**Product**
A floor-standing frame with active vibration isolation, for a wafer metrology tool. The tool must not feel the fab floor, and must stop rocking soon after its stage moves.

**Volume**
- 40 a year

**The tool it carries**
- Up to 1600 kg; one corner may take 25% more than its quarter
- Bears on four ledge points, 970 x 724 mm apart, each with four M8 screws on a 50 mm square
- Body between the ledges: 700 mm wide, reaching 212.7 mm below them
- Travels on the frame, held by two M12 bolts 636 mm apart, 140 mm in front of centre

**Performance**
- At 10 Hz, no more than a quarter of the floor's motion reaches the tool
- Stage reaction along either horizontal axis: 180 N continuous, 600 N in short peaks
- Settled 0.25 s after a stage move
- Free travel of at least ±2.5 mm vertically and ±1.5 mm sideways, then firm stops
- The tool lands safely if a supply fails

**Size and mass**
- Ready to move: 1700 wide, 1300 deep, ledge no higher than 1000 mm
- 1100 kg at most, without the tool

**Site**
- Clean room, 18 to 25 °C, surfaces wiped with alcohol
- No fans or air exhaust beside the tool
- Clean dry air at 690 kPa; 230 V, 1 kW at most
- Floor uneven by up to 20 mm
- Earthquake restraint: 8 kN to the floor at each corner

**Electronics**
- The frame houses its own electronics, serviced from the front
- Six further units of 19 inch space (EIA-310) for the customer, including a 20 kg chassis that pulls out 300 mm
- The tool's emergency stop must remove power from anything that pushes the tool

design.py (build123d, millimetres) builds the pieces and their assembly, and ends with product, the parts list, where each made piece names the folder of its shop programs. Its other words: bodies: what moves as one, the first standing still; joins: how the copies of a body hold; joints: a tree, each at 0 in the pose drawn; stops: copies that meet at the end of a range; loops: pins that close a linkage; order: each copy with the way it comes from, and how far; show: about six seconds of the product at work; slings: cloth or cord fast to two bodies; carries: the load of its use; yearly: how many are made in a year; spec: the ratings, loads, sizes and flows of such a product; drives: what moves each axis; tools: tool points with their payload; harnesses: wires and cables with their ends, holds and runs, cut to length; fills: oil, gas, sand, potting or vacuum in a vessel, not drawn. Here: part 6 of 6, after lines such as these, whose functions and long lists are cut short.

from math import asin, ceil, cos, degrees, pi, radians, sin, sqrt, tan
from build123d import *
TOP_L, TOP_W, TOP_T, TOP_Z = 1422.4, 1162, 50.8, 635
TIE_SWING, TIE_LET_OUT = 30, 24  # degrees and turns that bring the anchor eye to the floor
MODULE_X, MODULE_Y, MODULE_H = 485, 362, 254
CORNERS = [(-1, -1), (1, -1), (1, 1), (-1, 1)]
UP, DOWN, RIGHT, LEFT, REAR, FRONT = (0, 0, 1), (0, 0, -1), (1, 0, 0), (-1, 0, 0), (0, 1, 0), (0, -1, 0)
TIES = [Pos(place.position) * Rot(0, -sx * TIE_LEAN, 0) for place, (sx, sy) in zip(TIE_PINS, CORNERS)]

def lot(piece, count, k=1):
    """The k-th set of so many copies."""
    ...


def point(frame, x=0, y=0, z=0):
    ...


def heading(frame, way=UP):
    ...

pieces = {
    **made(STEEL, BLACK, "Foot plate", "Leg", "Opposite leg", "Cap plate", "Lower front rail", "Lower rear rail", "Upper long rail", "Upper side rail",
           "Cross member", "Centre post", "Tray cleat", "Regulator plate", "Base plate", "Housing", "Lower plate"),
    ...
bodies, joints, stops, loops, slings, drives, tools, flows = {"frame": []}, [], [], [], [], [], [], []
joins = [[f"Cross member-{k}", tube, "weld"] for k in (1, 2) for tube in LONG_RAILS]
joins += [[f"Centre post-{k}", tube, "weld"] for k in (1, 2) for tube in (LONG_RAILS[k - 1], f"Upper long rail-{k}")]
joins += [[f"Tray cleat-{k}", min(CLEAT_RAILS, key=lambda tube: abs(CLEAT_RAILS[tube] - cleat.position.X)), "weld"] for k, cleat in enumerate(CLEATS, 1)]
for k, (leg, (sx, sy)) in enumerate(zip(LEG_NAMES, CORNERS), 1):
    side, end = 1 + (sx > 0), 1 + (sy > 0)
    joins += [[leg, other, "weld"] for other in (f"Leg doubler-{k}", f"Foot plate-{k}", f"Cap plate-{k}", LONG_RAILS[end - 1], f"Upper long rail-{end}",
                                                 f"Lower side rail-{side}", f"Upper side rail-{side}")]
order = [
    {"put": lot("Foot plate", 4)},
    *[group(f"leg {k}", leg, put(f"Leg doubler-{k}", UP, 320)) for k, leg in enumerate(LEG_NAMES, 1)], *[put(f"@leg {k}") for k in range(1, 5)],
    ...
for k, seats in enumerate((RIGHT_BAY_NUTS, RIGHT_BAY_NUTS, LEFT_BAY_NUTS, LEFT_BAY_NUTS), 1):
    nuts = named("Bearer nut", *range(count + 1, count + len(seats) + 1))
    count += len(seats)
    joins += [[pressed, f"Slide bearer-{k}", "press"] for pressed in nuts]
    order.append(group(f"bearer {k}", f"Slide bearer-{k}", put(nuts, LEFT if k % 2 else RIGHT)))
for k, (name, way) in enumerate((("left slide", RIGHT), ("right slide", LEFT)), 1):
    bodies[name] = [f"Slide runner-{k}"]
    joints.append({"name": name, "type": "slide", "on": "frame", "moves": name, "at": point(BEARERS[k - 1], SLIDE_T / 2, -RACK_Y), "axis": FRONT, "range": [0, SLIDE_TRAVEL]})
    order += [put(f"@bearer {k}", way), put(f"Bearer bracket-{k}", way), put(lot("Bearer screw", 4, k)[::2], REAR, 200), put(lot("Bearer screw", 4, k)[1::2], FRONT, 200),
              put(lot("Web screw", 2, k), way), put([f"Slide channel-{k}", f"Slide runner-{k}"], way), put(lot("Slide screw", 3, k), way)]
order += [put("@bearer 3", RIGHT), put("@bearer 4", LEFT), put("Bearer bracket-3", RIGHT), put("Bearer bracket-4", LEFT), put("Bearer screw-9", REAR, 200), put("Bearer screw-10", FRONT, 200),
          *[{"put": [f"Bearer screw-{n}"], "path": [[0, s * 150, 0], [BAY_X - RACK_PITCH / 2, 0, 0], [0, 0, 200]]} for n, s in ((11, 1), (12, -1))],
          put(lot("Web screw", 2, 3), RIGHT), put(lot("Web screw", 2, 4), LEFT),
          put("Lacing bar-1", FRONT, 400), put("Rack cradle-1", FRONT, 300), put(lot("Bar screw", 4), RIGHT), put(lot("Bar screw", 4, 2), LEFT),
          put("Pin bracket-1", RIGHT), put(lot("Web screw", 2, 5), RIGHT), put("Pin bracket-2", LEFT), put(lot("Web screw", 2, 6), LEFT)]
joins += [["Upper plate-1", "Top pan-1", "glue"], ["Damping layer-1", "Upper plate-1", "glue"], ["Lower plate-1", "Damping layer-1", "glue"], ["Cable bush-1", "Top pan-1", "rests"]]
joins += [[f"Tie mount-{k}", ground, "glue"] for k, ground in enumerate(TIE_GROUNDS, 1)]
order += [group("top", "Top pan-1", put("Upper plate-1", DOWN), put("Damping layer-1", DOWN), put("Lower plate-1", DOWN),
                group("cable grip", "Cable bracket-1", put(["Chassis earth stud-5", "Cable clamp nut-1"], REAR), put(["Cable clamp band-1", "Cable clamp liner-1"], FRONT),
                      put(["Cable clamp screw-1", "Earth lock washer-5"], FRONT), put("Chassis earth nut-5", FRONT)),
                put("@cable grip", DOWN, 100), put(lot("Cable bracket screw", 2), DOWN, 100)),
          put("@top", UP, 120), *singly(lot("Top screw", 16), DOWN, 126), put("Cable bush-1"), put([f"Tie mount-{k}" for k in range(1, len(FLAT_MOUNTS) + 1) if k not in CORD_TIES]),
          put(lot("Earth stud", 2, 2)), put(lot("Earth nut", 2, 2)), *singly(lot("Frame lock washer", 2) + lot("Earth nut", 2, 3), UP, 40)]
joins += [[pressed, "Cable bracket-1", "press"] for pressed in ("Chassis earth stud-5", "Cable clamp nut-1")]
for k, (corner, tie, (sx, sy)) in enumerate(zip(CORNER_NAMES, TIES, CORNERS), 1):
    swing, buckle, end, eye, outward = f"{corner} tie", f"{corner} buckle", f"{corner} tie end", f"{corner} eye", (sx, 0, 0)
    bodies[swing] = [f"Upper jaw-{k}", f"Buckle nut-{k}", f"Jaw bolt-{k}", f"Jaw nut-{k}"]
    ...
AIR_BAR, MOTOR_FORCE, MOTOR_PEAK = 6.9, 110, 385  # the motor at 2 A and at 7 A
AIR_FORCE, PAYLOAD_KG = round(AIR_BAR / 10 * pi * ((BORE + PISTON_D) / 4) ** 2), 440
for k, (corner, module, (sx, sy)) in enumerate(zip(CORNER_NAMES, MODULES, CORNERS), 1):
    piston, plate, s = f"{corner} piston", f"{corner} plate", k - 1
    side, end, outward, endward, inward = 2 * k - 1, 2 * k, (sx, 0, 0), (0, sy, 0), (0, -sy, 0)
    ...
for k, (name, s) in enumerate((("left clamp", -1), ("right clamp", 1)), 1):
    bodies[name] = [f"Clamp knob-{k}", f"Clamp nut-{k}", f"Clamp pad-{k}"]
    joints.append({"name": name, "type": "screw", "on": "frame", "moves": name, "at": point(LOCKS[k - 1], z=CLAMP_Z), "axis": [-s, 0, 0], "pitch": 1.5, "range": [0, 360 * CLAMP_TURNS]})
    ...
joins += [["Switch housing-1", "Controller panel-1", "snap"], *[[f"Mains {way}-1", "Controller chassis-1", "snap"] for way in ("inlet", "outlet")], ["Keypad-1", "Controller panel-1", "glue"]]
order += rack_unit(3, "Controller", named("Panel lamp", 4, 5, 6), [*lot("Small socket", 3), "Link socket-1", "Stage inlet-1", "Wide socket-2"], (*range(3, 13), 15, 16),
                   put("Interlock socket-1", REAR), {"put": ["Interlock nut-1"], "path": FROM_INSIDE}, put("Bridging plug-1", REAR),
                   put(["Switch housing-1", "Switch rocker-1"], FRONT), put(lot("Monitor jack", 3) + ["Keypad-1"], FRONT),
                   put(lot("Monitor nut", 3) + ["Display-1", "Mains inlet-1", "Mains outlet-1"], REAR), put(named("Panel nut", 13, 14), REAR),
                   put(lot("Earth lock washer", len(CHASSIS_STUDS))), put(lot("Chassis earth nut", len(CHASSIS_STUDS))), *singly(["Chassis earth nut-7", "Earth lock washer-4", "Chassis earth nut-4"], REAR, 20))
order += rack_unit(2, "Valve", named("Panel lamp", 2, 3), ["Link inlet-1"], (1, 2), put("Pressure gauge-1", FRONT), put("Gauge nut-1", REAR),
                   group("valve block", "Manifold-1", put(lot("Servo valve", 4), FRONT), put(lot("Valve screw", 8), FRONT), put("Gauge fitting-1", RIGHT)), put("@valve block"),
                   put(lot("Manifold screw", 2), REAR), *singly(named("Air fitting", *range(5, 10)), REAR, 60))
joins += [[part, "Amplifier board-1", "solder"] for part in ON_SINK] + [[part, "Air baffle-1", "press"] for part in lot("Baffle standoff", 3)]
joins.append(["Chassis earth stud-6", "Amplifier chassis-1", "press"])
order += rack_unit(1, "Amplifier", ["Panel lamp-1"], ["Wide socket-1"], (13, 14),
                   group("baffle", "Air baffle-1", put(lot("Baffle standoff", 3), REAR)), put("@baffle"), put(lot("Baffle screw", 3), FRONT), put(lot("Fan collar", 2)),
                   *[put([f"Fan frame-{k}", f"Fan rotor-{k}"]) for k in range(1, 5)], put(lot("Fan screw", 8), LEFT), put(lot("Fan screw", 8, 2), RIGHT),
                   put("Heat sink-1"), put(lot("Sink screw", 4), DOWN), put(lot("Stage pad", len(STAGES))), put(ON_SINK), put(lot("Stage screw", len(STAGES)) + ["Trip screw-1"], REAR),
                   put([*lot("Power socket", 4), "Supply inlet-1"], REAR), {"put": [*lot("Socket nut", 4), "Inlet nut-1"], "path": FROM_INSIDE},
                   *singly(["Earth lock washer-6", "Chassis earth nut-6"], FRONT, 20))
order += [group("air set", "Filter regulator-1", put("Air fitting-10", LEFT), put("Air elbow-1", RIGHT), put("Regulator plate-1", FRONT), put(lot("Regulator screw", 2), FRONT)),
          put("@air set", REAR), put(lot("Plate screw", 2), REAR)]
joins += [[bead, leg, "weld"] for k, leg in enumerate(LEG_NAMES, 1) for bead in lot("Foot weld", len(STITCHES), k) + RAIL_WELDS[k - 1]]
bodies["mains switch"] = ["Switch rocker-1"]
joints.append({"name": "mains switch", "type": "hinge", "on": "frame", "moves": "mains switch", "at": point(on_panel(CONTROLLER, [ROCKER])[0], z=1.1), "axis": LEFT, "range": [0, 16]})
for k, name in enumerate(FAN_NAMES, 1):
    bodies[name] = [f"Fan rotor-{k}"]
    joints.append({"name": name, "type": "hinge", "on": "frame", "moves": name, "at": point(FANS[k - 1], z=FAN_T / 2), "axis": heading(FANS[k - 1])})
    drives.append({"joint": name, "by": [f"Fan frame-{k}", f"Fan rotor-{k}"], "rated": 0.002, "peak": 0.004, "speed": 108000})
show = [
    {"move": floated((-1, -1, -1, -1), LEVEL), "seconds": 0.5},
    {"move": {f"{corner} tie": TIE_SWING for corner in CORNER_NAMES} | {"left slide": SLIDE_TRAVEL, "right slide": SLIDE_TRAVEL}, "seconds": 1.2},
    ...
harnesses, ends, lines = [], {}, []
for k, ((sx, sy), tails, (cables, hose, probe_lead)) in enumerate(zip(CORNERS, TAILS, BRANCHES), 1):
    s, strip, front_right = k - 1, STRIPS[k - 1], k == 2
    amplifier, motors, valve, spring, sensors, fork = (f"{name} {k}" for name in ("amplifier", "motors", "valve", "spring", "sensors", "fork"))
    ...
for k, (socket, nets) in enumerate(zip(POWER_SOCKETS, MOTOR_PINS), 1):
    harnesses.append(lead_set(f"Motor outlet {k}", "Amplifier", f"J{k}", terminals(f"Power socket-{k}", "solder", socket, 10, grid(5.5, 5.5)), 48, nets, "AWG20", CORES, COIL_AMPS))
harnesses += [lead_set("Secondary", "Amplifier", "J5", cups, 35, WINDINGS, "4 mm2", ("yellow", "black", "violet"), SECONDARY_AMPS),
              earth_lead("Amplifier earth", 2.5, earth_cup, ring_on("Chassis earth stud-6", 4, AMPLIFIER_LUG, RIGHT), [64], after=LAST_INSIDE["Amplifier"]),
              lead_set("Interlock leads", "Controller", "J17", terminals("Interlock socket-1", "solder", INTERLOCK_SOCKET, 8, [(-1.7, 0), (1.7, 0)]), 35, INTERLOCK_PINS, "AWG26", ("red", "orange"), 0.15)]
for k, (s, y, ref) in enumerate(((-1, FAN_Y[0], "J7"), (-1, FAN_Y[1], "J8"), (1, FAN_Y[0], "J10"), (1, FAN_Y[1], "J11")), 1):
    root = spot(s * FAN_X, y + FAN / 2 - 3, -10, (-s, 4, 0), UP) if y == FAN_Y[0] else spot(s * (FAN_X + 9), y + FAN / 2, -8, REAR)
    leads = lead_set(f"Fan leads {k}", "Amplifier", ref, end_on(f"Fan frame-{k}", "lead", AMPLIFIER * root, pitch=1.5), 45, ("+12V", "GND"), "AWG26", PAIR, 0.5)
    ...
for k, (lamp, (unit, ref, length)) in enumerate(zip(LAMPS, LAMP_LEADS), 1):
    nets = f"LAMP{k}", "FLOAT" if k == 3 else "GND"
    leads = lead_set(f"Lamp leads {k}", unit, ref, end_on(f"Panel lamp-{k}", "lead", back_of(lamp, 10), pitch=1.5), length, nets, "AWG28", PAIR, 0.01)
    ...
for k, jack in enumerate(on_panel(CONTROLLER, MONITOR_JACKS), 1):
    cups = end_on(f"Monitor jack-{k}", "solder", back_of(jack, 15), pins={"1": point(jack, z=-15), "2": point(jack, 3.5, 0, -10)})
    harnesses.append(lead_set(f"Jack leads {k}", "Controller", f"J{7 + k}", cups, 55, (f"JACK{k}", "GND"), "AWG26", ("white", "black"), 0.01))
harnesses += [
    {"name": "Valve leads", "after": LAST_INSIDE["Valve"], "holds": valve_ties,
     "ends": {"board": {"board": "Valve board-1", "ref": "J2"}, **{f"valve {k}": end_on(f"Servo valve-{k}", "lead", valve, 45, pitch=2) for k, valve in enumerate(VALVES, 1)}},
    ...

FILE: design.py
product = {
    "name": "Active vibration isolation base",
    "yearly": 40,
    "pieces": pieces,
    "bodies": bodies,
    "joins": joins,
    "joints": joints,
    "stops": stops,
    "loops": loops,
    "slings": slings,
    "harnesses": harnesses,
    "drives": drives,
    "tools": tools,
    "carries": [{"on": lot("Load plate", 4), "newtons": round(4 * 9.81 * PAYLOAD_KG)}, {"on": lot("Slide runner", 2), "newtons": 245}],
    "fills": [{"in": cup, "of": "mineral oil", "litres": 0.06} for cup in lot("Oil cup", 4)],  # damping grade, about 60 000 cSt
    "order": order,
    "show": show,
    "spec": {
        "size": [None, TOP_W, TOP_Z + MODULE_H],  # the ties stand out beyond the top's length
        "grams": 980000,
        "volts": 230,
        "watts": 900,  # 700 from the amplifier's rails at most, 100 for its fans, rectifier and transformer, and 100 for the controller
        "bar": AIR_BAR,
        "range_c": [18, 25],
        "flows": flows,
        "loads": [{"in": housing, "bar": AIR_BAR} for housing in lot("Housing", 4)]
        + [{"on": f"Tie lug-{k}", "newtons": 10000, "at": point(tie), "way": heading(tie * Rot(0, -sx * TIE_SWING, 0), DOWN)} for k, (tie, (sx, sy)) in enumerate(zip(TIES, CORNERS), 1)],
        "mates": [["Amplifier panel-1", "rack 19"], ["Valve panel-1", "rack 19"], ["Controller panel-1", "rack 19"], ["Filter regulator-1", "G1/8"],
                  *[[plate, "M8"] for plate in lot("Load plate", 4)], *[[chock, "M12"] for chock in lot("Shipping chock", 2)]],
    },
}
